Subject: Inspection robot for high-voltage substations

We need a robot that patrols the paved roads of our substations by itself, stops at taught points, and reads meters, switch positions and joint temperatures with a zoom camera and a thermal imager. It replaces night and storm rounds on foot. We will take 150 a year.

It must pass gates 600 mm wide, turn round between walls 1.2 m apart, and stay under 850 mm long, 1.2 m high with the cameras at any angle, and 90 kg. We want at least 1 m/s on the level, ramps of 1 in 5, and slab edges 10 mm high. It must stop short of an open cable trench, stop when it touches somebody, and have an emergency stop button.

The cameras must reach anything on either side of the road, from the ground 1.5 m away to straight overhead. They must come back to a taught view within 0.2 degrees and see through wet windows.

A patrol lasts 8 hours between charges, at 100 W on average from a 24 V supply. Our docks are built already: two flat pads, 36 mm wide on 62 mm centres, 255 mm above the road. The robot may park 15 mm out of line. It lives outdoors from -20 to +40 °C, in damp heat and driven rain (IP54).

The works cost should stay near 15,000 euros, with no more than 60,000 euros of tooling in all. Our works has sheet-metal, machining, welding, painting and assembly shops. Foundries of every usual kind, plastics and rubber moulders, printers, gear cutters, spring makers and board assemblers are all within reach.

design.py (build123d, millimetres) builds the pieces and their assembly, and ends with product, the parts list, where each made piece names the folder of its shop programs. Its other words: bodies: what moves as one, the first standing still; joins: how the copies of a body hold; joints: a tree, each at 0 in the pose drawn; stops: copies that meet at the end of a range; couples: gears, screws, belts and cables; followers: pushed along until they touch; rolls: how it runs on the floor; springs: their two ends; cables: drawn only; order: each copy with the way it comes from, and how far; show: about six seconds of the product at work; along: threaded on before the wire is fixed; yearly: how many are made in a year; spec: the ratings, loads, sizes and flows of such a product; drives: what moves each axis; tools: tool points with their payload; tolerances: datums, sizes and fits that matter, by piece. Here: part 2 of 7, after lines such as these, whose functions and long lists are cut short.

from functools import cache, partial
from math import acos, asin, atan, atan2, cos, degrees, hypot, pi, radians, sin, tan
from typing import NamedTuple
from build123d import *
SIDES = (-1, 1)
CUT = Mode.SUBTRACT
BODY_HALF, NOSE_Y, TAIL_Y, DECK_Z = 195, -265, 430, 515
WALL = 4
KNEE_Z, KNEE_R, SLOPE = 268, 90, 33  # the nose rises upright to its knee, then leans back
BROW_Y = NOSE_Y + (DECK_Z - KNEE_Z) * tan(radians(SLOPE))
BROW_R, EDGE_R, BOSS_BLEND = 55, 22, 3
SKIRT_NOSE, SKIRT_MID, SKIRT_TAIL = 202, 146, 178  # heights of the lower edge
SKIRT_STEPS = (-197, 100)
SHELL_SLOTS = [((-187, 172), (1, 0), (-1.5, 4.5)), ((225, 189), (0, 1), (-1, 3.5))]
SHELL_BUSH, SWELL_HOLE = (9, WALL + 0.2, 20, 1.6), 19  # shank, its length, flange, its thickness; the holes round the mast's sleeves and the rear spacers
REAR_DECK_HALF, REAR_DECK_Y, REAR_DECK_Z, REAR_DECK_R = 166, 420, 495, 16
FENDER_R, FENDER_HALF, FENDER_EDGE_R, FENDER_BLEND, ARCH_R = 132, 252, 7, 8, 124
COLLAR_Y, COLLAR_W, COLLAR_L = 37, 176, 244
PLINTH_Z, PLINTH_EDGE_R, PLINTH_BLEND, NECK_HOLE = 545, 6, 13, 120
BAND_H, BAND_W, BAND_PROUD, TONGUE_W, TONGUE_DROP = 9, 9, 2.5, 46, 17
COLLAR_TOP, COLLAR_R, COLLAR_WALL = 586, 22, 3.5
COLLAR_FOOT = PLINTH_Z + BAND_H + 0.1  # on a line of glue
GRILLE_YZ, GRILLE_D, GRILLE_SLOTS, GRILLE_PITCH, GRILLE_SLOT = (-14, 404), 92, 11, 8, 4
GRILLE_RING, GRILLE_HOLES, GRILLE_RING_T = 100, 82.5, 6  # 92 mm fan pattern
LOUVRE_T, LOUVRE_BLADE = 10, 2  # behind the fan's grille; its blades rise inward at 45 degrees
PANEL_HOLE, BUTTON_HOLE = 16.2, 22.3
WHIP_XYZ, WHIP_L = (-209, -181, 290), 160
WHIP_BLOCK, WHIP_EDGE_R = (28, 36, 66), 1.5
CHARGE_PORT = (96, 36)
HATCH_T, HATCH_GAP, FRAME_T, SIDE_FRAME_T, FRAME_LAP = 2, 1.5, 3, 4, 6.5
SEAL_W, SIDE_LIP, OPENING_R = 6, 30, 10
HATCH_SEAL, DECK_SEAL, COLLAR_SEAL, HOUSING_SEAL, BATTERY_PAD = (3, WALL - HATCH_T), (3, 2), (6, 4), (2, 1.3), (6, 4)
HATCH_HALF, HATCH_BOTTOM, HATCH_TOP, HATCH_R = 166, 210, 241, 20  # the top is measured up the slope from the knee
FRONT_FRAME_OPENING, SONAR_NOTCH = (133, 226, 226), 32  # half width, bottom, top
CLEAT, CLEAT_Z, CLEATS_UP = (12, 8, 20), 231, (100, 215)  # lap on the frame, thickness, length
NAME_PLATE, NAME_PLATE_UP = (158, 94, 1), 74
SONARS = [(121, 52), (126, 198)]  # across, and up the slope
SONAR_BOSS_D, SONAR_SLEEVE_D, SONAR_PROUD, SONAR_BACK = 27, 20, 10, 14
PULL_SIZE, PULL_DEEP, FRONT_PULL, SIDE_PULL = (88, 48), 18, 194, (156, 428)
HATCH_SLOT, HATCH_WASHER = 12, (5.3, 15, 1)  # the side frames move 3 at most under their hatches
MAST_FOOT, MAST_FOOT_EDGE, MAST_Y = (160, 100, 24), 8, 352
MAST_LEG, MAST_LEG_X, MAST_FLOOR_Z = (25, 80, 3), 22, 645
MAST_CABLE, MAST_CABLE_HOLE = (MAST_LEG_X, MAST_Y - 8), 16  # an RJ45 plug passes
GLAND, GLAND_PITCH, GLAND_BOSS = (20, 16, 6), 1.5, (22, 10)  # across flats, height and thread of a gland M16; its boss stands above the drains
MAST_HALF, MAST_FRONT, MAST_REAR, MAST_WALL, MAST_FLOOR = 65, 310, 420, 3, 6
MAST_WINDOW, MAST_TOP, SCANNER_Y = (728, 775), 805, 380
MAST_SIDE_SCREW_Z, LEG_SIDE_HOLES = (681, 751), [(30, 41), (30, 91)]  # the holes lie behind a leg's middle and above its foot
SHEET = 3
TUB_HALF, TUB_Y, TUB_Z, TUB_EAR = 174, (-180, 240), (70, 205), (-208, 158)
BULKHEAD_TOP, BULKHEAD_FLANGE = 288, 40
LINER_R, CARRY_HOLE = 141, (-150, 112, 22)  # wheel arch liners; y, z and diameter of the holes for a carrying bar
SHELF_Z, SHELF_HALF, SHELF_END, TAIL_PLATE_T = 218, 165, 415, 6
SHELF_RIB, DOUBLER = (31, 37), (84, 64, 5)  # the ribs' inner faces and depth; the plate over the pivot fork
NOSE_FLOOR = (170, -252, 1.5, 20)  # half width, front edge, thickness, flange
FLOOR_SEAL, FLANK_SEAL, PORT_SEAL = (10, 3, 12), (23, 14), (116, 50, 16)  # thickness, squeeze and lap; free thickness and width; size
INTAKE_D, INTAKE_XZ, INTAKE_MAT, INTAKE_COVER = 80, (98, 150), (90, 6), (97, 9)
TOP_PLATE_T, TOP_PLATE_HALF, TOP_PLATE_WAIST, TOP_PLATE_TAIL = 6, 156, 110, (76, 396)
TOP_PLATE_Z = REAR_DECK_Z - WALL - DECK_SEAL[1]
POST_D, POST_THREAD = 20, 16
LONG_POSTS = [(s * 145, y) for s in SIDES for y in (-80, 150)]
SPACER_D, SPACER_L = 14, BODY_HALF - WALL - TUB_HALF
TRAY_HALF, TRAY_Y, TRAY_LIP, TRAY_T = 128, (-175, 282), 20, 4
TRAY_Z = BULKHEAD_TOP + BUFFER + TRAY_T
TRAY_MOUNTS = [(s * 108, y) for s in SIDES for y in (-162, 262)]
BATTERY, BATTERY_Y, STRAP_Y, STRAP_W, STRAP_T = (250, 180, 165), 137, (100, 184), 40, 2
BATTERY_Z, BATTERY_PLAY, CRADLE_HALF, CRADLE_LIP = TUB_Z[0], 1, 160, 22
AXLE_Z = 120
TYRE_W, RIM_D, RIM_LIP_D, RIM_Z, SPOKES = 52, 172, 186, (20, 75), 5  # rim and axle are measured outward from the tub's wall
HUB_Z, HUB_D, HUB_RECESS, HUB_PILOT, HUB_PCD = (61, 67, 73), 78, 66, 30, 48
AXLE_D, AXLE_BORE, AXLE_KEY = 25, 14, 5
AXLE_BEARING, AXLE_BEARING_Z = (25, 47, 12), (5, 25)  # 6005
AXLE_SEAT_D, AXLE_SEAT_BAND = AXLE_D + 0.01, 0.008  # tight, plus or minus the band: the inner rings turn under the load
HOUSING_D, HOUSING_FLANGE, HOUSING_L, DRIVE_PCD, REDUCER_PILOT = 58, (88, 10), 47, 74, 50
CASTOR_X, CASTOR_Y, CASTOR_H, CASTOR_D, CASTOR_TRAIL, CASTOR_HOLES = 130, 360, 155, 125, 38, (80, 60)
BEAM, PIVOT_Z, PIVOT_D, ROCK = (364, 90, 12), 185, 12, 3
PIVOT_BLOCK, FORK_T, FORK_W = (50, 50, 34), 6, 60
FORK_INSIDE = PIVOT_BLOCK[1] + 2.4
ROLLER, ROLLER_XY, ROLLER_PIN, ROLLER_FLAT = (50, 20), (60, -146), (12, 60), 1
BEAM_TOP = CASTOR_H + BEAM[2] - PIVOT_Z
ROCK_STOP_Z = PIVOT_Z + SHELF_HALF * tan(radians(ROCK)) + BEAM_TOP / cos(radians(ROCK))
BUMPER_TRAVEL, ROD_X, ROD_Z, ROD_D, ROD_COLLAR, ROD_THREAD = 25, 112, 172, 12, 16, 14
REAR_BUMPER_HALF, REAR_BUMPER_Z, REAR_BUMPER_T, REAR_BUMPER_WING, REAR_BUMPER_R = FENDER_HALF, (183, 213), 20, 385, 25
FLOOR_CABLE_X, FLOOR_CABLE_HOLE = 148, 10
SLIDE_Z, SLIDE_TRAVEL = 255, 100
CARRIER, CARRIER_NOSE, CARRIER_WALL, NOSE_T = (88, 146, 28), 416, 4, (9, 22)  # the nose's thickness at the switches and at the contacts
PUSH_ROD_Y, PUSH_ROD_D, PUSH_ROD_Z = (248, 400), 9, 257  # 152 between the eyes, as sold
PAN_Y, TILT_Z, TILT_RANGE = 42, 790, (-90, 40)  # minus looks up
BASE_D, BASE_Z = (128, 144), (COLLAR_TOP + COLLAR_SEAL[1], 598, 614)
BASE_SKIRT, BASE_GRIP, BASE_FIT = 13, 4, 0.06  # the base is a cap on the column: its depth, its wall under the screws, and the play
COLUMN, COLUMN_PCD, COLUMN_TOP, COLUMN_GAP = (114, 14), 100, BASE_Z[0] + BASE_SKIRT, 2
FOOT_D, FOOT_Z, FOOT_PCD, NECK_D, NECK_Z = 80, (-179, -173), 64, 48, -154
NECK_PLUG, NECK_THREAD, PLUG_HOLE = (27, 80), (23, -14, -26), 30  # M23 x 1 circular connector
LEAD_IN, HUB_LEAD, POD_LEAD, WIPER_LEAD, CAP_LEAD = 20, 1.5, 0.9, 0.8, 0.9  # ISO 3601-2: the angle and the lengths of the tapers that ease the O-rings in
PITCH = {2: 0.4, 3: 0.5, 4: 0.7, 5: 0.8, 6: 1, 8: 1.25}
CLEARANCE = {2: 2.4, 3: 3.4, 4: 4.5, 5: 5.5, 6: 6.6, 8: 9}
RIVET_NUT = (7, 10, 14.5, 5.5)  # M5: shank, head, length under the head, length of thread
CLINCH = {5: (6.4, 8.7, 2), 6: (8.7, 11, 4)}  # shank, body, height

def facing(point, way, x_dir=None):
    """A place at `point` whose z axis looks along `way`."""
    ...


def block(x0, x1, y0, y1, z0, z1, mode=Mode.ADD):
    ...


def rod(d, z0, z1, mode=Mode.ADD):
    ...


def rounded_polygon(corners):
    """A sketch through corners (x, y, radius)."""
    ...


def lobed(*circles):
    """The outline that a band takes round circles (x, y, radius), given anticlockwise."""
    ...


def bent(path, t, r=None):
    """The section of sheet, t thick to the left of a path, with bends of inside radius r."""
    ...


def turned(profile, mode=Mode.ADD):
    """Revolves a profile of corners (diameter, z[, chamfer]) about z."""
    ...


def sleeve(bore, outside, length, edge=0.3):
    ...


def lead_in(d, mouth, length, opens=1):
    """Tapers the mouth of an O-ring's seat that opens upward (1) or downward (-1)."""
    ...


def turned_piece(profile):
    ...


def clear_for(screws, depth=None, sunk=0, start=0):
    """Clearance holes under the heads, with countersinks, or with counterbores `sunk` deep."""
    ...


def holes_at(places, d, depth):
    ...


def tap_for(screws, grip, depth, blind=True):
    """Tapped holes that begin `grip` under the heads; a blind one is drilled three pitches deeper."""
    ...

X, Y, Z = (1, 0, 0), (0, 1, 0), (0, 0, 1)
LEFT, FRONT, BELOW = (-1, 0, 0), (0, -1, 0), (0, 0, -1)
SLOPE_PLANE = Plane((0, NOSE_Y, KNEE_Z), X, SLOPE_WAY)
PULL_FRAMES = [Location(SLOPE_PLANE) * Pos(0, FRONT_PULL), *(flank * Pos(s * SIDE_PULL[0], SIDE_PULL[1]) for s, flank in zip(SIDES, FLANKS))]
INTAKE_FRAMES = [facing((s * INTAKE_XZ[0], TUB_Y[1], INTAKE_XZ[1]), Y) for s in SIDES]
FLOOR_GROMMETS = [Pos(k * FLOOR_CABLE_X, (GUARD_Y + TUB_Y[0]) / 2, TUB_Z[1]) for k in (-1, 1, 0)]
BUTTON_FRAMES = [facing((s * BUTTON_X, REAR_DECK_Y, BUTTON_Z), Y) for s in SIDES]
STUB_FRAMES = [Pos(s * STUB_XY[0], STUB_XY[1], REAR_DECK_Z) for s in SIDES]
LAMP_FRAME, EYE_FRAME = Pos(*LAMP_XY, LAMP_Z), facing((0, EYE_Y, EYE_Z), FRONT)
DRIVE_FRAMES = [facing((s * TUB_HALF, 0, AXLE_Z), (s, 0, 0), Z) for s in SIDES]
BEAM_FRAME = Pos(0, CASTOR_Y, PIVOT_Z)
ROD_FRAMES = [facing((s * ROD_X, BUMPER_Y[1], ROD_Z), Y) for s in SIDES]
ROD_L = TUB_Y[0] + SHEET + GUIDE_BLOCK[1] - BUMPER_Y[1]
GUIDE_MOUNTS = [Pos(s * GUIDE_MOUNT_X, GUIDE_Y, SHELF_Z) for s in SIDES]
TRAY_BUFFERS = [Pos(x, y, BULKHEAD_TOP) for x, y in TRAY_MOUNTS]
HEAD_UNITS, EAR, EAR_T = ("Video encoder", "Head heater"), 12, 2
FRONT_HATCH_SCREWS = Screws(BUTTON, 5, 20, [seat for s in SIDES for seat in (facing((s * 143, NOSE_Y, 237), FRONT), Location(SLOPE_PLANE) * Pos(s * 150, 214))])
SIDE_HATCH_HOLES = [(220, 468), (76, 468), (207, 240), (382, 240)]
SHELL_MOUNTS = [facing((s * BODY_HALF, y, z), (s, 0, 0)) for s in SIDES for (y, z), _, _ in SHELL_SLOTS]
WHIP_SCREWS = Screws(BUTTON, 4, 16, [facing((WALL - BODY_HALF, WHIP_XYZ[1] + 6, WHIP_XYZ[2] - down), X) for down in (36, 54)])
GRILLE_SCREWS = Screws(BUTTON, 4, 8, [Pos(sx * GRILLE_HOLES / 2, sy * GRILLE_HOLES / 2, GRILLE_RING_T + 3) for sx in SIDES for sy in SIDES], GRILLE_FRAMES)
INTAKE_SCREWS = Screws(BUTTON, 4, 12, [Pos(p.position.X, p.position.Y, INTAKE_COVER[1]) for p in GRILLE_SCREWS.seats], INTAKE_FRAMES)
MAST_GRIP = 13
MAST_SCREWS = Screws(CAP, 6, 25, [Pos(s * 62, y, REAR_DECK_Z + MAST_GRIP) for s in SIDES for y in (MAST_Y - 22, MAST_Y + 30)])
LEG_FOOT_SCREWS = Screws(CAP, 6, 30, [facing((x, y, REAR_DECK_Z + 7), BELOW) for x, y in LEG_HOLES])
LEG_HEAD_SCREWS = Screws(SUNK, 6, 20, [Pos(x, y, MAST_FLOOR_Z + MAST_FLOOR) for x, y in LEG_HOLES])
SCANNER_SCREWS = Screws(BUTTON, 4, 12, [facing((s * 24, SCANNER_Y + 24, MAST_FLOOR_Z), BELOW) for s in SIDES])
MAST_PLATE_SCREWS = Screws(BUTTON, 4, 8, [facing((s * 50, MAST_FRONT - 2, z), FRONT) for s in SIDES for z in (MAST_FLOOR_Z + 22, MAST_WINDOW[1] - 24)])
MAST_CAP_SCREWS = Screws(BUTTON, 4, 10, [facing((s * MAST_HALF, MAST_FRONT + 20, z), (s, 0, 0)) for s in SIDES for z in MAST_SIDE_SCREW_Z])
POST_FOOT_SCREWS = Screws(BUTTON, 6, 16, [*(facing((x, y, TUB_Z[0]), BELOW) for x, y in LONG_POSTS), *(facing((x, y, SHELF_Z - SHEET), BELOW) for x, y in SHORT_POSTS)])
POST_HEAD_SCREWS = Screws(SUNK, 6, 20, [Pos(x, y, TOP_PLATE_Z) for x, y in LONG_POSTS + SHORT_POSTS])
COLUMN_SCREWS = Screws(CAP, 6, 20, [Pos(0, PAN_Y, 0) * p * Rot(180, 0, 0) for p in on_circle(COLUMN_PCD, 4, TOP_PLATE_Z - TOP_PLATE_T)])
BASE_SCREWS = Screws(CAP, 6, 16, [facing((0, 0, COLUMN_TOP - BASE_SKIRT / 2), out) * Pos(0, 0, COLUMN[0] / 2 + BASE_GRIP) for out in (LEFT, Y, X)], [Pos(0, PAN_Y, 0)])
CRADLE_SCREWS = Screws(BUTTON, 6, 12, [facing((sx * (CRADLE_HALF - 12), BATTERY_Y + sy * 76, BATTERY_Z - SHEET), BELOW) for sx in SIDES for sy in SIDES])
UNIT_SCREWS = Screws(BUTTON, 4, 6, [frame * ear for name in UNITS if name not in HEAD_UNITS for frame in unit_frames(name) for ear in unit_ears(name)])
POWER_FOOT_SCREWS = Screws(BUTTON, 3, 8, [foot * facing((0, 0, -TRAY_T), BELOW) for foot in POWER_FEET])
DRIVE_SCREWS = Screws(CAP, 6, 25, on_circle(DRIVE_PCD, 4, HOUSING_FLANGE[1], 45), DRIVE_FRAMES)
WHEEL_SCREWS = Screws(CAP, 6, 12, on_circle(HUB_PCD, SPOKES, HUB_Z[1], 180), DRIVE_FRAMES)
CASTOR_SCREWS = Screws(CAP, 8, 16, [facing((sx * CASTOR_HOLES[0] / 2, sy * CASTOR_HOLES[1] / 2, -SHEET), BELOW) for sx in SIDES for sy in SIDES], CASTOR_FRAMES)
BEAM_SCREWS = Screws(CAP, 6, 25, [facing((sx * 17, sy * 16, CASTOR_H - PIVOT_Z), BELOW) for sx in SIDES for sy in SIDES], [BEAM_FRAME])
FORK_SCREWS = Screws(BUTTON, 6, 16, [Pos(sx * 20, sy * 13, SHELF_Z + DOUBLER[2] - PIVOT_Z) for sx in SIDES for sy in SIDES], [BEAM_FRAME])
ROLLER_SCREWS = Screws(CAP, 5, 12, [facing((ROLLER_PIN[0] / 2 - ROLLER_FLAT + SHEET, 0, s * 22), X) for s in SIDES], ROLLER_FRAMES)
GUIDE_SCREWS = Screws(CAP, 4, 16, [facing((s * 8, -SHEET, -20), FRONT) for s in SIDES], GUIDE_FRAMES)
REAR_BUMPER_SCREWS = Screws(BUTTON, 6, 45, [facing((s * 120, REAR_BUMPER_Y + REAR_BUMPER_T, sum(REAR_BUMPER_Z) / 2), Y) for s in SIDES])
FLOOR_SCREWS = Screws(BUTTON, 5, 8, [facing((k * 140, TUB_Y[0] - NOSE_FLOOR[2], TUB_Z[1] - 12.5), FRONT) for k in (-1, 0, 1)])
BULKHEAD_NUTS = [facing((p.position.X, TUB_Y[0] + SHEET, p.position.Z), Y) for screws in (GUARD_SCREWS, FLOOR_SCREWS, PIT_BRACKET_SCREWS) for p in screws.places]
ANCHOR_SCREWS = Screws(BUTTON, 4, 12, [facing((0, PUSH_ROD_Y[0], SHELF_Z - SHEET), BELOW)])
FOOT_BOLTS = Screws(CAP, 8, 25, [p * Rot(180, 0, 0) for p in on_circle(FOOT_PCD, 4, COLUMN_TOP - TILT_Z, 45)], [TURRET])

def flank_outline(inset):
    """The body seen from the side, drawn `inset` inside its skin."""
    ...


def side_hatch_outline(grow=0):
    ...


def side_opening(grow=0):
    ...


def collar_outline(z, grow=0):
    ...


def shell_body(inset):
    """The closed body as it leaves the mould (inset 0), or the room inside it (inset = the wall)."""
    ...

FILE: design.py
def below_skirt():
    """What is routed away under the lower edge and in the wheel arches, seen from the side."""
    (front, rear), nose, tail = SKIRT_STEPS, NOSE_Y - 30, TAIL_Y + 30
    with BuildSketch(mode=Mode.PRIVATE) as outline:
        add(rounded_polygon([(nose, 0, 0), (nose, SKIRT_NOSE, 0), (front, SKIRT_NOSE, 9), (front, SKIRT_MID, 0), (rear, SKIRT_MID, 0), (rear, SKIRT_TAIL, 0), (tail, SKIRT_TAIL, 0), (tail, 0, 0)]))
        with Locations((0, AXLE_Z)):
            Circle(ARCH_R)
    return outline.sketch


def front_opening():
    top = KNEE_Z + (HATCH_TOP + HATCH_GAP) * cos(radians(SLOPE))
    return rounded_polygon([(s * (HATCH_HALF + HATCH_GAP), z, HATCH_R) for s, z in ((-1, HATCH_BOTTOM - HATCH_GAP), (1, HATCH_BOTTOM - HATCH_GAP), (1, top), (-1, top))])


def charge_port():
    """The charging slide comes out here"""
    width, height = CHARGE_PORT
    return rectangle(-width / 2, width / 2, SLIDE_Z - height / 2, SLIDE_Z + height / 2, 6)


def grille_slots():
    """Height and length of each slot."""
    rises = [(k - (GRILLE_SLOTS - 1) / 2) * GRILLE_PITCH for k in range(GRILLE_SLOTS)]
    return [(GRILLE_YZ[1] + rise, round(GRILLE_D * cos(asin(2 * rise / GRILLE_D)))) for rise in rises]


def shell_slots():
    """The slots for the mounts' bushes, seen from the side."""
    return [lobed(*[(y + dy * t, z + dz * t, SHELL_BUSH[0] / 2 + 0.1) for t in travel]) for (y, z), (dy, dz), travel in SHELL_SLOTS]


WHIP_CABLE = facing((-BODY_HALF, WHIP_XYZ[1], WHIP_XYZ[2] - 23), LEFT)


def make_shell():
    with BuildPart() as shell:
        add(shell_body(0))
        add(shell_body(WALL), mode=CUT)
        extrude(Plane.YZ * below_skirt(), amount=FENDER_HALF + 1, both=True, mode=CUT)
        extrude(Plane.XZ.offset(-BROW_Y + 15) * front_opening(), amount=-NOSE_Y, mode=CUT)
        for side in SIDES:
            flank = Plane.YZ.offset(side * BODY_HALF)
            extrude(flank * side_hatch_outline(HATCH_GAP), amount=WALL + 1, both=True, mode=CUT)
            with BuildSketch(flank):
                for z, length in grille_slots():
                    with Locations((GRILLE_YZ[0], z)):
                        SlotOverall(length, GRILLE_SLOT)
                add(shell_slots())
            extrude(amount=WALL + 1, both=True, mode=CUT)
        extrude(Plane.XZ.offset(-TAIL_Y) * charge_port(), amount=WALL + 1, both=True, mode=CUT)
        for d, places in SHELL_HOLES:
            with Locations(*places):
                rod(d, 1, -WALL - 1, CUT)
    return shell.part


SHELL_HOLES = [
    (NECK_HOLE, [Pos(0, PAN_Y, PLINTH_Z)]),
    (PANEL_HOLE, [LAMP_FRAME, EYE_FRAME, *STUB_FRAMES, Pos(*MAST_CABLE, REAR_DECK_Z)]),
    (BUTTON_HOLE, BUTTON_FRAMES),
    (SWELL_HOLE, [facing((p.position.X, TAIL_Y, p.position.Z), Y) for p in REAR_BUMPER_SCREWS.seats]),
    (SWELL_HOLE, [seat * Pos(0, 0, -MAST_GRIP) for seat in MAST_SCREWS.seats]),
    (CLEARANCE[6], [WHIP_CABLE]),
    (CLEARANCE[4], [facing((-BODY_HALF, p.position.Y, p.position.Z), LEFT) for p in WHIP_SCREWS.seats]),
]
SHELL_BUSH_PROFILE = [(CLEARANCE[6], 0, 0.2), (SHELL_BUSH[0], 0, 0.2), SHELL_BUSH[:2], (SHELL_BUSH[2], SHELL_BUSH[1], 0.3), (SHELL_BUSH[2], SHELL_BUSH[1] + SHELL_BUSH[3], 0.5), (CLEARANCE[6], SHELL_BUSH[1] + SHELL_BUSH[3], 0.2)]


def make_shell_bush():
    """The screw clamps it to the spacer, and the shell slides under its flange"""
    return turned_piece(SHELL_BUSH_PROFILE)


def nose_path(depth):
    """The line of the nose, seen from the side, `depth` under its skin."""
    knee = Vector(NOSE_Y + depth, KNEE_Z - depth * tan(radians(SLOPE / 2)))
    return [tuple(p)[:2] for p in (knee - Vector(0, 100), knee, knee + Vector(0, 280).rotate(Axis.Z, -SLOPE))]


def nose_sheet(half, bottom, top, r, outer, inner):
    """A sheet that follows the nose over its knee, between two depths under the skin."""
    with BuildPart(mode=Mode.PRIVATE) as sheet:
        extrude(Plane.YZ * (flank_outline(outer) - flank_outline(inner)), amount=half, both=True)
        extrude(Plane.XZ.offset(-BROW_Y - 10) * rounded_polygon([(-half, bottom, r), (half, bottom, r), (half, DECK_Z, 0), (-half, DECK_Z, 0)]), amount=-NOSE_Y, mode=Mode.INTERSECT)
        extrude(SLOPE_PLANE * rounded_polygon([(-half, -100, 0), (half, -100, 0), (half, top, r), (-half, top, r)]), amount=60, both=True, mode=Mode.INTERSECT)
    return sheet.part


def hatch_sheet(grow, outer, inner):
    return nose_sheet(HATCH_HALF + grow, HATCH_BOTTOM - grow, HATCH_TOP + grow, HATCH_R + grow, outer, inner)


def pull_opening(frame):
    extrude(Plane(frame) * rounded_polygon([(sx * (PULL_SIZE[0] / 2 + 0.3), sy * (PULL_SIZE[1] / 2 + 0.3), 9) for sx, sy in ((-1, -1), (1, -1), (1, 1), (-1, 1))]), amount=HATCH_T + 1, both=True, mode=CUT)


def make_front_hatch():
    with BuildPart() as hatch:
        add(hatch_sheet(0, 0, HATCH_T))
        clear_for(FRONT_HATCH_SCREWS)
        pull_opening(PULL_FRAMES[0])
        with BuildSketch(SLOPE_PLANE):
            with Locations(*[(s * x, up + HATCH_T / 2 * tan(radians(SLOPE))) for s in SIDES for x, up in SONARS]):
                SlotOverall(SONAR_SLEEVE_D + 7, SONAR_SLEEVE_D + 1, rotation=90)
        extrude(amount=HATCH_T + 1, both=True, mode=CUT)
    return hatch.part


def make_name_plate():
    with BuildPart() as plate:
        with BuildSketch():
            RectangleRounded(*NAME_PLATE[:2], 2)
        extrude(amount=NAME_PLATE[2])
    return plate.part


def make_front_frame():
    """It floats on elastic sealant under six cleats, so the shell can swell and shrink over it"""
    with BuildPart() as ring:
        add(hatch_sheet(FRAME_LAP, WALL, WALL + FRAME_T))
        add(nose_sheet(*FRONT_FRAME_OPENING, OPENING_R, -1, 10), mode=CUT)
        holes_at([Location(SLOPE_PLANE) * Pos(s * x, up + WALL) for s in SIDES for x, up in SONARS], SONAR_NOTCH, 10)
        holes_at(FRONT_HATCH_SCREWS.seats, RIVET_NUT[0], 10)
    return ring.part


def make_frame_cleat():
    """Of the shell's own plastic, and welded into the corner between nose and flank; y runs inward from the skin"""
    (lap, thick, length), flank, seat = CLEAT, BODY_HALF - WALL, WALL + FRAME_T
    toe, heel = HATCH_HALF + FRAME_LAP - lap, EDGE_R + thick
    with BuildPart() as cleat:
        with BuildSketch():
            add(rounded_polygon([(toe, seat, 0), (flank, seat, 0), (flank, heel, 0), (flank - thick, heel, 0), (toe, seat + thick, 0)]))
            add(rectangle(-flank, flank, WALL, 100, EDGE_R - WALL), mode=Mode.INTERSECT)
        extrude(amount=length / 2, both=True)
    return cleat.part


def make_front_gasket():
    """Soft sponge: at 5 kPa it bows the hatch by 0.5 between the screws, half of its squeeze"""
    with BuildPart() as ring:
        add(hatch_sheet(-SEAL_W / 2, WALL - HATCH_SEAL[0], WALL))
        add(hatch_sheet(-1.5 * SEAL_W, -1, 10), mode=CUT)
    return ring.part


def make_side_hatch():
    """Flat, so the same piece closes both flanks."""
    fixed, *sliding = SIDE_HATCH_HOLES
    with BuildPart() as hatch:
        with BuildSketch():
            add(side_hatch_outline())
            with Locations(fixed):
                Circle(CLEARANCE[5] / 2, mode=CUT)
            for y, z in sliding:  # slots that point at the one round hole let the frame swell
                with Locations((y, z)):
                    SlotOverall(HATCH_SLOT, CLEARANCE[5], rotation=degrees(atan2(z - fixed[1], y - fixed[0])), mode=CUT)
            with Locations(SIDE_PULL):
                RectangleRounded(PULL_SIZE[0] + 0.6, PULL_SIZE[1] + 0.6, 9, mode=CUT)
        extrude(amount=HATCH_T)
    return hatch.part


def make_side_frame():
    """Of the shell's own plastic and welded to it all round, so both swell and shrink alike; outside the seal it is a gutter"""
    with BuildPart() as ring:
        with BuildSketch():
            add(side_hatch_outline(FRAME_LAP))
            add(side_opening(), mode=CUT)
            with Locations(*SIDE_HATCH_HOLES):
                Circle(RIVET_NUT[0] / 2, mode=CUT)
        extrude(amount=SIDE_FRAME_T)
    return ring.part


def make_side_gasket():
    with BuildPart() as ring:
        with BuildSketch():
            add(side_opening(SEAL_W))
            add(side_opening(), mode=CUT)
        extrude(amount=HATCH_SEAL[0])
    return ring.part


def on_flank(side, depth, thickness):
    """Where a flat piece drawn in (y, z) lies, `depth` under the flank."""
    return facing((side * (BODY_HALF - depth - thickness / 2) - thickness / 2, 0, 0), X, Y)


def make_sonar_boss():
    """Holds an ultrasonic sensor level in the leaning hatch."""
    with BuildPart() as boss:
        turned([(0, -SONAR_PROUD), (SONAR_BOSS_D, -SONAR_PROUD), (SONAR_BOSS_D, SONAR_PROUD, 0.8), (0, SONAR_PROUD)])
        split(bisect_by=Plane((0, 0, 0), X, (0, sin(radians(SLOPE)), cos(radians(SLOPE)))))
        rod(SONAR_SLEEVE_D, -SONAR_BACK, SONAR_PROUD)
        rod(PANEL_HOLE + 0.2, -SONAR_BACK, SONAR_PROUD, CUT)
    return boss.part


def make_grille_ring():
    """Bonded behind a grille; carries the loudspeaker or the fan"""
    with BuildPart() as ring:
        with BuildSketch():
            RectangleRounded(GRILLE_RING, GRILLE_RING, 8)
            Circle(GRILLE_D / 2 - 1, mode=CUT)
        extrude(amount=GRILLE_RING_T)
        tap_for(GRILLE_SCREWS, 3, GRILLE_RING_T, blind=False)
    return ring.part


def make_louvre():
    """Each blade begins at a slot's sill: rain that is driven in meets it and runs back out"""
    gap, t, lip = GRILLE_PITCH - LOUVRE_BLADE, LOUVRE_T, LOUVRE_BLADE / 2
    passage = [(0, 0), (gap + lip, 0), (gap + lip, lip), (gap + t, t), (t - lip, t), (t - lip, t - lip)]
    with BuildPart() as louvre:
        extrude(rectangle(-GRILLE_RING / 2, GRILLE_RING / 2, -GRILLE_RING / 2, GRILLE_RING / 2 + t, 8), amount=t)
        for z, length in grille_slots():
            with BuildSketch(Plane.YZ):
                with Locations((z - GRILLE_YZ[1] - GRILLE_SLOT / 2, 0)):
                    Polygon(*passage, align=None)
            extrude(amount=(length - GRILLE_SLOT) / 2, both=True, mode=CUT)
    return louvre.part


BAND_FRAME = facing((0, COLLAR_Y, PLINTH_Z), Z, FRONT)


def band_ring(inside):
    with BuildSketch(mode=Mode.PRIVATE) as ring:
        SlotOverall(COLLAR_L + 2 * BAND_PROUD, COLLAR_W + 2 * BAND_PROUD)
        SlotOverall(COLLAR_L + 2 * inside, COLLAR_W + 2 * inside, mode=CUT)
    return ring.sketch


def make_red_band():
    """The trim ring between plinth and collar; its x points to the tongue at the front."""
    with BuildPart() as band:
        extrude(band_ring(0.4), amount=-TONGUE_DROP)
        tongue = rounded_polygon([(-TONGUE_W, 1, 0), (-TONGUE_W, 0, 0), (-TONGUE_W / 2, 0, 8), (0, -TONGUE_DROP - 10, 18), (TONGUE_W / 2, 0, 8), (TONGUE_W, 0, 0), (TONGUE_W, 1, 0)])
        extrude(Plane.YZ * tongue, amount=COLLAR_L, mode=Mode.INTERSECT)
        extrude(band_ring(-BAND_W), amount=BAND_H)
    return band.part


def collar_body(inset):
    with BuildPart(mode=Mode.PRIVATE) as body:
        extrude(collar_outline(COLLAR_FOOT, 1 - inset), amount=COLLAR_TOP - inset - COLLAR_FOOT, taper=4)
        fillet(body.faces().sort_by(Axis.Z)[-1].edges(), COLLAR_R - inset)
    return body.part


def make_collar():
    with BuildPart() as collar:
        add(collar_body(0))
        add(collar_body(COLLAR_WALL), mode=CUT)
        with Locations((0, PAN_Y, COLLAR_TOP)):
            rod(COLUMN[0] + 2 * COLUMN_GAP, 1, -COLLAR_WALL - 1, CUT)
    return collar.part


def make_collar_gasket():
    """Closes the gap round the column, under the head base"""
    with BuildPart() as ring:
        rod(BASE_D[0] - 2, 0, COLLAR_SEAL[0])
        rod(COLUMN[0], 0, COLLAR_SEAL[0], CUT)
    return ring.part


def make_whip_bracket():
    width, length, height = WHIP_BLOCK
    _, y, z = WHIP_XYZ
    with BuildPart() as bracket:
        side = [(y + length / 2 - 4, z, 2), (y - 12, z, 3), (y - length / 2 - 4, z - 40, 4), (y - length / 2 - 4, z - height, 2), (y + length / 2 - 4, z - height, 2)]
        extrude(Plane.YZ.offset(-BODY_HALF) * rounded_polygon(side), amount=-width)
        fillet(bracket.faces().sort_by(Axis.X)[0].edges(), WHIP_EDGE_R)
        with Locations(WHIP_XYZ):
            rod(8, 0, -18, CUT)  # M8 x 1 for the antenna's stud
            rod(7, 0, -27, CUT)
        with Locations(WHIP_CABLE):
            rod(CLEARANCE[5], 0, width / 2, CUT)
        tap_for(WHIP_SCREWS, WALL, 14)
    return bracket.part


# ---------------------------------------------------------------- mast
def make_mast_foot():
    with BuildPart() as foot:
        with BuildSketch(Plane.XY.offset(REAR_DECK_Z)):
            with Locations((0, MAST_Y)):
                RectangleRounded(*MAST_FOOT[:2], 12)
        extrude(amount=MAST_FOOT[2])
        fillet(foot.faces().sort_by(Axis.Z)[-1].edges(), MAST_FOOT_EDGE)
        clear_for(MAST_SCREWS, sunk=MAST_FOOT[2] - MAST_GRIP)
        clear_for(LEG_FOOT_SCREWS, sunk=8)
        with Locations((*MAST_CABLE, REAR_DECK_Z)):
            rod(MAST_CABLE_HOLE, 0, MAST_FOOT[2], CUT)
    return foot.part


LEG_L = MAST_FLOOR_Z - REAR_DECK_Z - MAST_FOOT[2]
LEG_FRAMES = [Pos(s * MAST_LEG_X, MAST_Y, REAR_DECK_Z + MAST_FOOT[2]) for s in SIDES]


def make_mast_leg():
    with BuildPart() as leg:
        with BuildSketch():
            RectangleRounded(*MAST_LEG)
            with Locations((0, MAST_CABLE[1] - MAST_Y)):  # the scanner's cable
                Circle(MAST_CABLE_HOLE / 2, mode=CUT)
        extrude(amount=LEG_L)
        holes_at([facing((MAST_LEG[0] / 2, y, z), X) for y, z in LEG_SIDE_HOLES], CLEARANCE[4], MAST_LEG[0])
        tap_for(LEG_FOOT_SCREWS.seen_from(LEG_FRAMES[0]), MAST_FOOT[2] - 7, 16)
        tap_for(LEG_HEAD_SCREWS.seen_from(LEG_FRAMES[0]), MAST_FLOOR, 16)
    return leg.part


def mast_outline(z, inset=0):
    with BuildSketch(Plane.XY.offset(z), mode=Mode.PRIVATE) as outline:
        with Locations((0, (MAST_FRONT + MAST_REAR) / 2)):
            RectangleRounded(2 * (MAST_HALF - inset), MAST_REAR - MAST_FRONT - 2 * inset, 8 - inset)
    return outline.sketch


@cache
def mast_head_casting():
    with BuildPart() as head:
        extrude(mast_outline(MAST_FLOOR_Z), amount=MAST_WINDOW[1] - MAST_FLOOR_Z)
        fillet(head.faces().sort_by(Axis.Z)[0].edges(), 4)
        extrude(mast_outline(MAST_FLOOR_Z + MAST_FLOOR, MAST_WALL), amount=MAST_TOP - MAST_FLOOR_Z, mode=CUT)
        window = [(SCANNER_Y - 8, MAST_WINDOW[0], 22), (MAST_REAR + 1, MAST_WINDOW[0], 0), (MAST_REAR + 1, MAST_TOP, 0), (SCANNER_Y - 8, MAST_TOP, 0)]
        extrude(Plane.YZ * rounded_polygon(window), amount=MAST_HALF + 1, both=True, mode=CUT)
        for x in {seat.position.X for seat in MAST_PLATE_SCREWS.seats}:  # ribs for the plate's screws
            block(x - 5, x + 5, MAST_FRONT + 1, MAST_FRONT + 2 * MAST_WALL, MAST_FLOOR_Z + MAST_FLOOR - 1, MAST_WINDOW[1] - 18)
        with Locations((*MAST_CABLE, MAST_FLOOR_Z)):
            rod(GLAND_BOSS[0], MAST_FLOOR, MAST_FLOOR + GLAND_BOSS[1])
            rod(MAST_CABLE_HOLE - 3, 0, MAST_FLOOR + GLAND_BOSS[1], CUT)
    return head.part


def make_mast_head():
    with BuildPart() as head:
        add(mast_head_casting())
        clear_for(LEG_HEAD_SCREWS)
        clear_for(SCANNER_SCREWS, MAST_FLOOR)
        clear_for(MAST_CAP_SCREWS, MAST_WALL)
        tap_for(MAST_PLATE_SCREWS, 2, 2 * MAST_WALL, blind=False)
        with Locations((*MAST_CABLE, MAST_FLOOR_Z)):
            rod(MAST_CABLE_HOLE, 0, MAST_FLOOR + GLAND_BOSS[1], CUT)
        holes_at([Pos(s * (MAST_HALF - 14), MAST_REAR - 14, MAST_FLOOR_Z + MAST_FLOOR) for s in SIDES], 7, MAST_FLOOR)  # drains
        with Locations(facing((0, MAST_FRONT, MAST_FLOOR_Z + 50), FRONT)):  # a finger reaches the scanner's plug here
            rod(25, 0, -MAST_WALL, CUT)
    return head.part


@cache
def mast_cap_casting():
    with BuildPart() as cap:
        extrude(mast_outline(MAST_WINDOW[1], -2), amount=MAST_TOP - MAST_WINDOW[1])
        fillet(cap.faces().sort_by(Axis.Z)[-1].edges(), 7)
        extrude(mast_outline(MAST_WINDOW[1], 1.5), amount=MAST_TOP - MAST_WINDOW[1] - MAST_WALL - 1, mode=CUT)
        for side in SIDES:  # lugs that reach down inside the head
            inside = side * (MAST_HALF - MAST_WALL - 0.3)
            front, toe, root = MAST_FRONT + 12, MAST_SIDE_SCREW_Z[0] - 8, MAST_TOP - MAST_WALL
            along_x(rounded_polygon([(front, toe, 4), (front + 16, toe, 4), (front + 30, MAST_WINDOW[1], 0), (front + 30, root, 0), (front, root, 0)]), inside, inside - side * 7)
            block(inside, side * MAST_HALF, front, front + 30, MAST_WINDOW[1], root)
    return cap.part


def make_mast_cap():
    with BuildPart() as cap:
        add(mast_cap_casting())
        tap_for(MAST_CAP_SCREWS, MAST_WALL + 0.3, 7, blind=False)
    return cap.part


def make_mast_plate():
    with BuildPart() as plate:
        with BuildSketch(Plane.XZ.offset(-MAST_FRONT)):
            with Locations((0, (MAST_FLOOR_Z + MAST_WINDOW[1]) / 2 + 1)):
                RectangleRounded(2 * MAST_HALF - 14, MAST_WINDOW[1] - MAST_FLOOR_Z - 8, 4)
        extrude(amount=2)
        clear_for(MAST_PLATE_SCREWS)
    return plate.part


# ---------------------------------------------------------------- welded frame
TUB_PATH = [(-TUB_HALF, AXLE_Z + LINER_R), (-TUB_HALF, TUB_Z[0]), (TUB_HALF, TUB_Z[0]), (TUB_HALF, AXLE_Z + LINER_R)]
BULKHEAD_PATHS = [[(y + BULKHEAD_FLANGE, BULKHEAD_TOP), (y, BULKHEAD_TOP), (y, TUB_Z[0] + SHEET)] for y in (TUB_Y[0], TUB_Y[1] - SHEET)]
SHELF_PATH = [(SHELF_HALF, ROCK_STOP_Z), (SHELF_HALF, SHELF_Z), (-SHELF_HALF, SHELF_Z), (-SHELF_HALF, ROCK_STOP_Z)]
BAY_HALF, CRADLE_REACH = BATTERY[0] / 2 + BATTERY_PLAY, BATTERY[1] / 2 + BATTERY_PLAY / 2 + SHEET
CRADLE_PATH = [(BATTERY_Y + s * CRADLE_REACH, BATTERY_Z + z) for s, z in ((-1, CRADLE_LIP), (-1, -SHEET), (1, -SHEET), (1, CRADLE_LIP))]
STRAP_HALF = [(BAY_HALF, BATTERY[2] + BATTERY_PAD[1] - SHEET), (BAY_HALF, 0), (CRADLE_HALF, 0)]
STRAP_FRAMES = [Pos(0, y, TUB_Z[0] + SHEET) for y in STRAP_Y]
STRAP_PATH = [(-x, z) for x, z in STRAP_HALF[::-1]] + STRAP_HALF

TRAY_PATH = [(s * TRAY_HALF, TRAY_Z + z) for s, z in ((-1, TRAY_LIP), (-1, -TRAY_T), (1, -TRAY_T), (1, TRAY_LIP))]


def along_y(section, y0, y1, mode=Mode.ADD):
    """Extrudes a sketch drawn in (x, z) from y0 to y1."""
    return extrude(Plane.XZ.offset(-y0) * section, amount=y1 - y0, dir=Y, mode=mode)


def along_x(section, x0, x1, mode=Mode.ADD):
    """Extrudes a sketch drawn in (y, z) from x0 to x1."""
    return extrude(Plane.YZ.offset(x0) * section, amount=x1 - x0, dir=X, mode=mode)


def rectangle(u0, u1, v0, v1, r=0):
    return rounded_polygon([(u0, v0, r), (u1, v0, r), (u1, v1, r), (u0, v1, r)])


def disc(d):
    with BuildSketch(mode=Mode.PRIVATE) as outline:
        Circle(d / 2)
    return outline.sketch


def symmetric(half):
    """A sketch through the corners (x, y, radius) of its right half and their mirror images."""
    return rounded_polygon(half + [(-x, y, r) for x, y, r in half[::-1]])


def make_tub():
    with BuildPart() as tub:
        along_y(bent(TUB_PATH, SHEET), TUB_EAR[0], TUB_Y[1])
        along_x(rounded_polygon([(TUB_EAR[0] - 1, 0, 0), (TUB_Y[0], 0, 0), (TUB_Y[0], TUB_EAR[1], 4), (TUB_EAR[0] - 1, TUB_EAR[1], 0)]), -TUB_HALF, TUB_HALF, CUT)
        with Locations(*DRIVE_FRAMES):
            rod(HOUSING_D + 0.4, 0, -SHEET, CUT)
        with BuildSketch(Plane.YZ):  # the walls rise behind the tyres and keep their spray out
            add(rectangle(TUB_EAR[0], TUB_Y[1], TUB_Z[1], BULKHEAD_TOP))
            with Locations((0, AXLE_Z)):
                Circle(LINER_R - 1, mode=CUT)
            with Locations(CARRY_HOLE[:2]):  # a bar of 20 through here and the rear bumper take jacks, trestles or hands
                Circle(CARRY_HOLE[2] / 2)
        extrude(amount=TUB_HALF, both=True, mode=CUT)
        with BuildSketch(Plane.XY.offset(TUB_Z[0])):  # the nose rollers' slots, which also drain the tub
            with Locations(*[(s * ROLLER_XY[0], ROLLER_XY[1]) for s in SIDES]):
                RectangleRounded(ROLLER[1] + 1, ROLLER[0] + 5, 2)
        extrude(amount=SHEET, mode=CUT)
        clear_for(ROLLER_SCREWS.seen_from(Pos()))
        clear_for(DRIVE_SCREWS.seen_from(Pos()))
        clear_for(POST_FOOT_SCREWS._replace(seats=POST_FOOT_SCREWS.seats[: len(LONG_POSTS)]))
        bay = rectangle(-BAY_HALF, BAY_HALF, BATTERY_Y - CRADLE_REACH - 0.5, BATTERY_Y + CRADLE_REACH + 0.5, 3)
        extrude(Plane.XY.offset(TUB_Z[0]) * bay, amount=SHEET, mode=CUT)  # the battery comes in from below
        holes_at(CRADLE_SCREWS.seats, CLINCH[6][0], 2 * SHEET)
        holes_at(SHELL_MOUNTS, CLINCH[6][0], WALL + SPACER_L + SHEET)
    return tub.part


def bulkhead(path, half, bottom, top):
    """Its window lies above the body's floor."""
    inside, floor = TUB_HALF - SHEET, TUB_Z[0] + SHEET
    with BuildPart() as wall:
        along_x(bent(path, SHEET), -inside, inside)
        along_y(symmetric([(inside - 4, floor, 0), (inside, floor + 4, 0), (inside, BULKHEAD_TOP, 0)]), TUB_Y[0], TAIL_Y, Mode.INTERSECT)
        along_y(rectangle(-half, half, bottom, top, 15), TUB_Y[0], TAIL_Y, CUT)
        holes_at(TRAY_BUFFERS, CLEARANCE[4], SHEET)
    return wall.part


def make_front_bulkhead():
    with BuildPart() as wall:
        add(bulkhead(BULKHEAD_PATHS[0], 150, TUB_Z[1] + SHEET, 268))
        with Locations(*ROD_FRAMES):
            rod(ROD_D + 1, 0, ROD_L, CUT)
        clear_for(GUIDE_SCREWS.seen_from(Pos()))
        holes_at(BULKHEAD_NUTS, CLINCH[5][0], SHEET)
    return wall.part


def make_rear_bulkhead():
    with BuildPart() as wall:
        add(bulkhead(BULKHEAD_PATHS[1], 140, SHELF_Z + 10, 268))
        holes_at(INTAKE_FRAMES, INTAKE_D, SHEET)  # the cooling air comes in here, sheltered under the shelf
        tap_for(INTAKE_SCREWS.seen_from(Pos()), INTAKE_COVER[1], SHEET, blind=False)
    return wall.part


def make_tail_shelf():
    """The edges of its flanges stop the rear beam."""
    with BuildPart() as shelf:
        along_y(bent(SHELF_PATH, SHEET), TUB_Y[1], SHELF_END)
        clear_for(POST_FOOT_SCREWS)
        clear_for(FORK_SCREWS.seen_from(Pos()))
        clear_for(ANCHOR_SCREWS)
        holes_at(GUIDE_MOUNTS, CLEARANCE[4], SHEET)
    return shelf.part


def make_shelf_rib():
    """One each side of the pivot fork, from bulkhead to tail plate: a step of 20 at full speed (2.3 kN and 255 N m) stresses them to 105 MPa."""
    with BuildPart() as rib:
        along_x(rectangle(TUB_Y[1], SHELF_END, SHELF_Z - SHEET - SHELF_RIB[1], SHELF_Z - SHEET), -SHEET / 2, SHEET / 2)
    return rib.part


def make_shelf_doubler():
    """Spans both ribs, and takes the pull of the fork's screws to them: 3.9 kN a screw at that step."""
    with BuildPart() as plate:
        with BuildSketch(Plane.XY.offset(SHELF_Z)):
            with Locations((0, CASTOR_Y)):
                RectangleRounded(*DOUBLER[:2], 8)
        extrude(amount=DOUBLER[2])
        clear_for(FORK_SCREWS.seen_from(Pos()))
    return plate.part


def make_tail_plate():
    with BuildPart() as plate:
        along_y(rectangle(-SHELF_HALF, SHELF_HALF, ROCK_STOP_Z + 2, SHELF_Z, 2 * SHEET), SHELF_END, SHELF_END + TAIL_PLATE_T)
        tap_for(REAR_BUMPER_SCREWS, REAR_BUMPER_T + SPACER_L, TAIL_PLATE_T, blind=False)
    return plate.part


def make_battery_cradle():
    """Closes the tub's floor and lifts the battery against the pads; four screws let both down."""
    wing = CRADLE_REACH - 3 * SHEET + 1
    with BuildPart() as cradle:
        along_x(bent(CRADLE_PATH, SHEET), 5 - BAY_HALF, BAY_HALF - 5)
        extrude(Plane.XY.offset(BATTERY_Z) * rectangle(-CRADLE_HALF, CRADLE_HALF, BATTERY_Y - wing, BATTERY_Y + wing, 6), amount=-SHEET)
        clear_for(CRADLE_SCREWS)
        holes_at([Pos(x, y, BATTERY_Z) for x, y in LONG_POSTS if abs(y - BATTERY_Y) < wing], 13, SHEET)
    return cradle.part


def make_battery_strap():
    with BuildPart() as strap:
        along_y(bent(STRAP_PATH, STRAP_T), -STRAP_W / 2, STRAP_W / 2)
    return strap.part


def make_battery_pad():
    with BuildPart() as pad:
        block(15 - BAY_HALF, BAY_HALF - 15, -STRAP_W / 2, STRAP_W / 2, 0, BATTERY_PAD[0])
    return pad.part


def make_electronics_tray():
    with BuildPart() as tray:
        along_y(bent(TRAY_PATH, TRAY_T), *TRAY_Y)
        holes_at([Pos(x, y, TRAY_Z) for x, y in TRAY_MOUNTS], CLEARANCE[4], TRAY_T)
        clear_for(POWER_FOOT_SCREWS)
        tap_for(UNIT_SCREWS, EAR_T, TRAY_T, blind=False)
    return tray.part


# ---------------------------------------------------------------- the body's floor: tub, nose floor and shelf, sealed to the shell all round
NOSE_FLOOR_PATH = [(TUB_Y[0], TUB_Z[1] - NOSE_FLOOR[3]), (TUB_Y[0], TUB_Z[1]), (NOSE_FLOOR[1], TUB_Z[1])]


def make_nose_floor():
    half, _, thick, _ = NOSE_FLOOR
    with BuildPart() as floor:
        along_x(bent(NOSE_FLOOR_PATH, thick), -half, half)
        clear_for(FLOOR_SCREWS)
        holes_at(FLOOR_GROMMETS, FLOOR_CABLE_HOLE, thick)
    return floor.part


def floor_seal(y0, y1, *inside):
    """The stretch from y0 to y1 of a foam rim that wipes the inside of the shell."""
    thick, squeeze, _ = FLOOR_SEAL
    half = BODY_HALF - WALL + squeeze
    with BuildPart() as seal:
        with BuildSketch(Plane.XY.offset(TUB_Z[1])):
            add(rectangle(-half, half, NOSE_Y + WALL, TAIL_Y - WALL + squeeze, EDGE_R - WALL + squeeze))
            add(rectangle(-BODY_HALF, BODY_HALF, y0, y1), mode=Mode.INTERSECT)
            for outline in inside:
                add(outline, mode=CUT)
        extrude(amount=thick)
    return seal.part


def make_nose_seal():
    half, front = NOSE_FLOOR[0] - FLOOR_SEAL[2], NOSE_FLOOR[1] + FLOOR_SEAL[2]
    return floor_seal(NOSE_Y, TUB_Y[0], rectangle(-half, half, front, 0, 8))


def make_tail_seal():
    shelf, wall = rectangle(-SHELF_HALF, SHELF_HALF, 0, SHELF_END + TAIL_PLATE_T), rectangle(SHEET - TUB_HALF, TUB_HALF - SHEET, 0, TUB_Y[1])
    return floor_seal(TUB_Y[1] - FLOOR_SEAL[2], TAIL_Y, shelf, wall)


def make_flank_seal():
    """Squeezed by a quarter between the tub's upper edge and the shell; it follows the wheel arch."""
    (thick, width), top = FLANK_SEAL, TUB_Z[1]
    with BuildPart() as seal:
        with BuildSketch():
            add(rectangle(SKIRT_STEPS[0] + 1, TUB_Y[1], top - width, top))
            with Locations((0, AXLE_Z)):
                Circle(LINER_R - 1)
                Circle(LINER_R - 1 - width, mode=CUT)
            add(rectangle(-LINER_R, LINER_R, AXLE_Z - LINER_R, top - width), mode=CUT)
            with Locations(SHELL_SLOTS[1][0]):
                Circle(SPACER_D / 2, mode=CUT)
        extrude(amount=thick)
    return seal.part


def make_port_seal():
    """Squeezed by a quarter between the charging slide's guide and the shell."""
    with BuildPart() as seal:
        with BuildSketch():
            RectangleRounded(*PORT_SEAL[:2], 6)
            RectangleRounded(CARRIER[0] + 1, CARRIER[2] + 1, 1, mode=CUT)
        extrude(amount=PORT_SEAL[2])
    return seal.part


def make_intake_cover():
    (size, height), (d, thick) = INTAKE_COVER, INTAKE_MAT
    with BuildPart() as cover:
        with BuildSketch():
            RectangleRounded(size, size, 6)
        extrude(amount=height)
        rod(d, 0, thick, CUT)
        with BuildSketch():
            with GridLocations(0, GRILLE_PITCH, 1, INTAKE_D // GRILLE_PITCH):
                Rectangle(INTAKE_D, GRILLE_PITCH - LOUVRE_BLADE)
            Circle(INTAKE_D / 2, mode=Mode.INTERSECT)
        extrude(amount=height, mode=CUT)
        clear_for(INTAKE_SCREWS)
    return cover.part


def make_intake_mat():
    with BuildPart() as mat:
        rod(INTAKE_MAT[0], 0, INTAKE_MAT[1])
    return mat.part


# ---------------------------------------------------------------- pedestal
POST_TOP = TOP_PLATE_Z - TOP_PLATE_T
POST_LENGTHS = (POST_TOP - TUB_Z[0] - SHEET, POST_TOP - SHELF_Z)
ANCHOR_L = PUSH_ROD_Z - PUSH_ROD_D / 2 - SHELF_Z


def tapped_rod(d, length, thread, depth):
    """The profile of a rod with a tapped hole in each end."""
    core, drilled = thread - PITCH[thread], depth + 3 * PITCH[thread]
    end = [(0, drilled), (core, drilled), (core, depth), (thread, depth), (thread, 0), (d, 0, 0.5)]
    return end + [(c[0], length - c[1], *c[2:]) for c in end[::-1]]


LONG_POST, SHORT_POST = [tapped_rod(POST_D, length, 6, POST_THREAD) for length in POST_LENGTHS]
ANCHOR_POST = sleeve(4, SPACER_D, ANCHOR_L)
SPACER, MAST_SLEEVE = [sleeve(CLEARANCE[6], SPACER_D, length) for length in (SPACER_L, REAR_DECK_Z - TOP_PLATE_Z)]
COLUMN_BORE = COLUMN[0] - 2 * COLUMN[1]
COLUMN_L, COLUMN_WAIST = COLUMN_TOP - TOP_PLATE_Z, (94, 24)  # diameter of the waist, and height of each tapped end
COLUMN_END = [(COLUMN_BORE, 0, 0.5), (COLUMN[0] - BASE_FIT, 0, 0.8), (COLUMN[0] - BASE_FIT, COLUMN_WAIST[1]), COLUMN_WAIST]
COLUMN_PROFILE = COLUMN_END + [(c[0], COLUMN_L - c[1], *c[2:]) for c in COLUMN_END[::-1]]
COLUMN_FRAME = Pos(0, PAN_Y, TOP_PLATE_Z)
FOOT_SEAT = TILT_Z + FOOT_Z[0]
HEAD_BASE = [(PLUG_HOLE, COLUMN_TOP, 0.5), (COLUMN[0], COLUMN_TOP), (COLUMN[0], BASE_Z[0], 0.8), (BASE_D[0], BASE_Z[0], 0.5), (BASE_D[0], BASE_Z[1] - 4), (BASE_D[1], BASE_Z[1] + 4), (BASE_D[1], BASE_Z[2], 1.5), (FOOT_D, BASE_Z[2], 0.4), (FOOT_D, FOOT_SEAT), (PLUG_HOLE, FOOT_SEAT, 0.5)]


def make_long_post():
    return turned_piece(LONG_POST)


def make_short_post():
    return turned_piece(SHORT_POST)


def make_spacer():
    return turned_piece(SPACER)


def make_mast_sleeve():
    """Carries the mast through the shell onto the top plate."""
    return turned_piece(MAST_SLEEVE)


def make_top_plate():
    front, rear = sorted({y for _, y in LONG_POSTS})
    tail_half, tail_end = TOP_PLATE_TAIL
    with BuildPart() as plate:
        half = [(60, -45, 20), (TOP_PLATE_WAIST, front - 14, 20), (TOP_PLATE_HALF, front - 14, 10), (TOP_PLATE_HALF, front + 14, 10), (TOP_PLATE_WAIST, front + 28, 20), (TOP_PLATE_WAIST, rear - 40, 20), (TOP_PLATE_HALF, rear - 14, 10), (TOP_PLATE_HALF, rear + 14, 10), (tail_half, rear + 60, 30), (tail_half, tail_end, 12)]
        extrude(Plane.XY.offset(POST_TOP) * symmetric(half), amount=TOP_PLATE_T)
        with BuildSketch(Plane.XY.offset(POST_TOP)):
            with Locations((0, PAN_Y)):
                Circle(COLUMN_BORE / 2 - 3)
            with Locations((0, rear + 62)):
                RectangleRounded(100, 130, 20)
            with Locations(MAST_CABLE):
                Circle(MAST_CABLE_HOLE / 2)
        extrude(amount=TOP_PLATE_T, mode=CUT)
        clear_for(POST_HEAD_SCREWS)
        clear_for(COLUMN_SCREWS)
        tap_for(MAST_SCREWS, REAR_DECK_Z + MAST_GRIP - TOP_PLATE_Z, TOP_PLATE_T, blind=False)
    return plate.part


def make_deck_gasket():
    """Keeps rain that follows the mast's screws and cable out of the body."""
    half, end = TOP_PLATE_TAIL
    with BuildPart() as sheet:
        with BuildSketch():
            add(rectangle(-half, half, MAST_Y - 38, end, 12))
            with Locations(*[(seat.position.X, seat.position.Y) for seat in MAST_SCREWS.seats]):
                Circle(SPACER_D / 2, mode=CUT)
            with Locations(MAST_CABLE):
                Circle(PANEL_HOLE / 2, mode=CUT)
        extrude(amount=DECK_SEAL[0])
    return sheet.part


def make_column():
    with BuildPart() as column:
        turned(COLUMN_PROFILE)
        tap_for(COLUMN_SCREWS.seen_from(COLUMN_FRAME), TOP_PLATE_T, 16)
        tap_for(BASE_SCREWS.seen_from(COLUMN_FRAME), BASE_GRIP, COLUMN[1] + 1, blind=False)
    return column.part


def make_head_base():
    with BuildPart() as base:
        turned(HEAD_BASE)
        clear_for(BASE_SCREWS, sunk=(BASE_D[1] - COLUMN[0]) / 2)
        clear_for(FOOT_BOLTS.seen_from(Pos(0, PAN_Y, 0)))
    return base.part


# ---------------------------------------------------------------- drive wheels (z runs outward from the tub's wall)
BEARING_END = AXLE_BEARING_Z[1] + AXLE_BEARING[2]
AXLE_FLANGE = (64, HUB_Z[0] - 6)
AXLE_SEAL = (30, AXLE_BEARING[1], 7)
HOUSING_GROOVE, AXLE_GROOVE, AXLE_KEYWAY = (49.5, 1.85), (23.9, 1.3), AXLE_BORE / 2 + 2.3
DRIVE_HOUSING = [  # the groove takes a circlip DIN 472 47 x 1.75
    (REDUCER_PILOT, -SHEET + 0.1, 0.4), (HOUSING_D, -SHEET + 0.1, 0.5), (HOUSING_D, 0), (HOUSING_FLANGE[0], 0, 0.5), (*HOUSING_FLANGE, 0.5), (HOUSING_D, HOUSING_FLANGE[1]), (HOUSING_D, HOUSING_L, 1),
    (AXLE_BEARING[1], HOUSING_L, 0.8), (AXLE_BEARING[1], BEARING_END + HOUSING_GROOVE[1]), (HOUSING_GROOVE[0], BEARING_END + HOUSING_GROOVE[1]), (HOUSING_GROOVE[0], BEARING_END), (AXLE_BEARING[1], BEARING_END),
    (AXLE_BEARING[1], AXLE_BEARING_Z[0]), (42, AXLE_BEARING_Z[0]), (42, 0.5), (REDUCER_PILOT, 0.5),
]  # fmt: skip
AXLE = [  # the groove takes a circlip DIN 471 25 x 1.2
    (AXLE_BORE, 1, 0.5), (AXLE_SEAT_D, 1, 0.8), (AXLE_SEAT_D, AXLE_BEARING_Z[0] - AXLE_GROOVE[1]), (AXLE_GROOVE[0], AXLE_BEARING_Z[0] - AXLE_GROOVE[1]), (AXLE_GROOVE[0], AXLE_BEARING_Z[0]), (AXLE_SEAT_D, AXLE_BEARING_Z[0]), (AXLE_SEAT_D, BEARING_END),
    (AXLE_SEAL[0], BEARING_END, 0.8), (AXLE_SEAL[0], AXLE_FLANGE[1]), (*AXLE_FLANGE, 0.5), (AXLE_FLANGE[0], HUB_Z[0], 0.5), (HUB_PILOT - 0.05, HUB_Z[0]), (HUB_PILOT - 0.05, HUB_Z[1] - 1, 0.8), (AXLE_BORE, HUB_Z[1] - 1, 0.5),
]  # fmt: skip
BEARING_GAP = AXLE_BEARING_Z[1] - AXLE_BEARING_Z[0] - AXLE_BEARING[2]
AXLE_SPACERS = (sleeve(AXLE_D + 0.1, 30, BEARING_GAP), sleeve(42, AXLE_BEARING[1] - 0.1, BEARING_GAP))
HUB_O_RING, CAP_GROOVE, CAP_LIP = (63, 1.5), (HUB_RECESS - 2.4, HUB_Z[1] + 2, HUB_Z[1] + 4), (70, HUB_Z[2] + 1.5, HUB_Z[2] + 3.5)
HUB_CAP = [  # an O-ring holds it in the rim, and a blade under its lip levers it out
    (HUB_RECESS - 6, HUB_Z[1]), (HUB_RECESS - 0.2, HUB_Z[1], 0.5), (HUB_RECESS - 0.2, CAP_GROOVE[1]), CAP_GROOVE[:2], CAP_GROOVE[::2], (HUB_RECESS - 0.2, CAP_GROOVE[2]),
    (HUB_RECESS - 0.2, CAP_LIP[1]), CAP_LIP[:2], (*CAP_LIP[::2], 1), (0, CAP_LIP[2]), (0, CAP_LIP[1]), (HUB_RECESS - 6, CAP_LIP[1]),
]  # fmt: skip
RIM_WALL, RIM_LIP, SPOKE_W, SPOKE_Z = 5, 4, (24, 38), (HUB_Z[0] + 1, HUB_Z[2] - 2)


def make_drive_housing():
    with BuildPart() as housing:
        turned(DRIVE_HOUSING)
        clear_for(DRIVE_SCREWS)
    return housing.part


def make_axle():
    """Hollow: the reducer's shaft 14 with its key DIN 6885 5 x 5 drives it."""
    with BuildPart() as axle:
        turned(AXLE)
        block(0, AXLE_KEYWAY, -AXLE_KEY / 2, AXLE_KEY / 2, 0, HUB_Z[1], CUT)
        tap_for(WHEEL_SCREWS, HUB_Z[1] - HUB_Z[0], 6, blind=False)
    return axle.part


def make_inner_axle_spacer():
    return turned_piece(AXLE_SPACERS[0])


def make_outer_axle_spacer():
    return turned_piece(AXLE_SPACERS[1])


@cache
def rim_casting():
    back, front = RIM_Z
    inside = RIM_D - 2 * RIM_WALL
    with BuildPart() as rim:
        turned([(inside, back, 1), (RIM_LIP_D, back, 1), (RIM_LIP_D, back + RIM_LIP), (RIM_D, back + RIM_LIP), (RIM_D, front - RIM_LIP), (RIM_LIP_D, front - RIM_LIP), (RIM_LIP_D, front, 1.5), (inside, front, 3)])
        turned([(0, HUB_Z[0] - 1), (HUB_D, HUB_Z[0] - 1), (HUB_D, HUB_Z[2], 1.5), (HUB_RECESS - 2, HUB_Z[2]), (HUB_RECESS - 2, HUB_Z[1] + 1), (0, HUB_Z[1] + 1)])
        with BuildPart(mode=Mode.PRIVATE) as spoke:  # widens toward the rim, with a bevel along each side
            section = lambda w: symmetric([(w / 2, SPOKE_Z[0], 0), (w / 2, SPOKE_Z[1] - 4, 0), (w / 2 - 5, SPOKE_Z[1], 0)])
            loft([Plane.YZ.offset(x) * section(w) for x, w in zip((HUB_RECESS / 2 + 1, RIM_D / 2 - 3), SPOKE_W)])
        with PolarLocations(0, SPOKES):
            add(spoke.part)
    return rim.part


def make_rim():
    with BuildPart() as rim:
        add(rim_casting())
        rod(HUB_D + 0.1, HUB_Z[0] - 1, HUB_Z[0], CUT)
        rod(HUB_PILOT, HUB_Z[0], HUB_Z[2], CUT)
        rod(HUB_RECESS, HUB_Z[1], HUB_Z[2], CUT)
        lead_in(HUB_RECESS, HUB_Z[2], HUB_LEAD)
        clear_for(WHEEL_SCREWS)
    return rim.part


def make_hub_cap():
    return turned_piece(HUB_CAP)


# ---------------------------------------------------------------- rocking rear beam, measured from its pivot
PIVOT_BUSH = (PIVOT_D, 14, 12, 20)  # flanged composite bush
FORK_TOP, FORK_HALF = SHELF_Z - SHEET - PIVOT_Z, FORK_INSIDE / 2 + FORK_T
FORK_PATH = [(FORK_HALF, -14), (FORK_HALF, FORK_TOP), (-FORK_HALF, FORK_TOP), (-FORK_HALF, -14)]
PIVOT_AXIS = facing((0, 0, 0), Y)
PIN_D, PIN_GROOVE = PIVOT_D - 0.05, (11.5, 1.2)  # for a circlip DIN 471 12 x 1
PIVOT_PIN = [(0, -FORK_HALF - 3), (18, -FORK_HALF - 3, 0.5), (18, -FORK_HALF), (PIN_D, -FORK_HALF), (PIN_D, FORK_HALF + 0.1), (PIN_GROOVE[0], FORK_HALF + 0.1), (PIN_GROOVE[0], FORK_HALF + PIN_GROOVE[1]), (PIN_D, FORK_HALF + PIN_GROOVE[1]), (PIN_D, FORK_HALF + 4, 0.8), (0, FORK_HALF + 4)]


def make_rear_beam():
    """Steel, like the rear bumper: low and far aft, they keep the castors down when the robot brakes."""
    with BuildPart() as beam:
        with BuildSketch(Plane.XY.offset(BEAM_TOP)):
            RectangleRounded(*BEAM[:2], 10)
        extrude(amount=-BEAM[2])
        clear_for(BEAM_SCREWS)
        tap_for(CASTOR_SCREWS.seen_from(BEAM_FRAME), SHEET, BEAM[2], blind=False)
    return beam.part


def make_pivot_block():
    width, length, height = PIVOT_BLOCK
    with BuildPart() as pivot:
        along_y(rectangle(-width / 2, width / 2, BEAM_TOP, BEAM_TOP + height, 2), -length / 2, length / 2)
        with Locations(PIVOT_AXIS):
            rod(PIVOT_BUSH[1], -length / 2, length / 2, CUT)
        tap_for(BEAM_SCREWS, BEAM[2], 15)
    return pivot.part
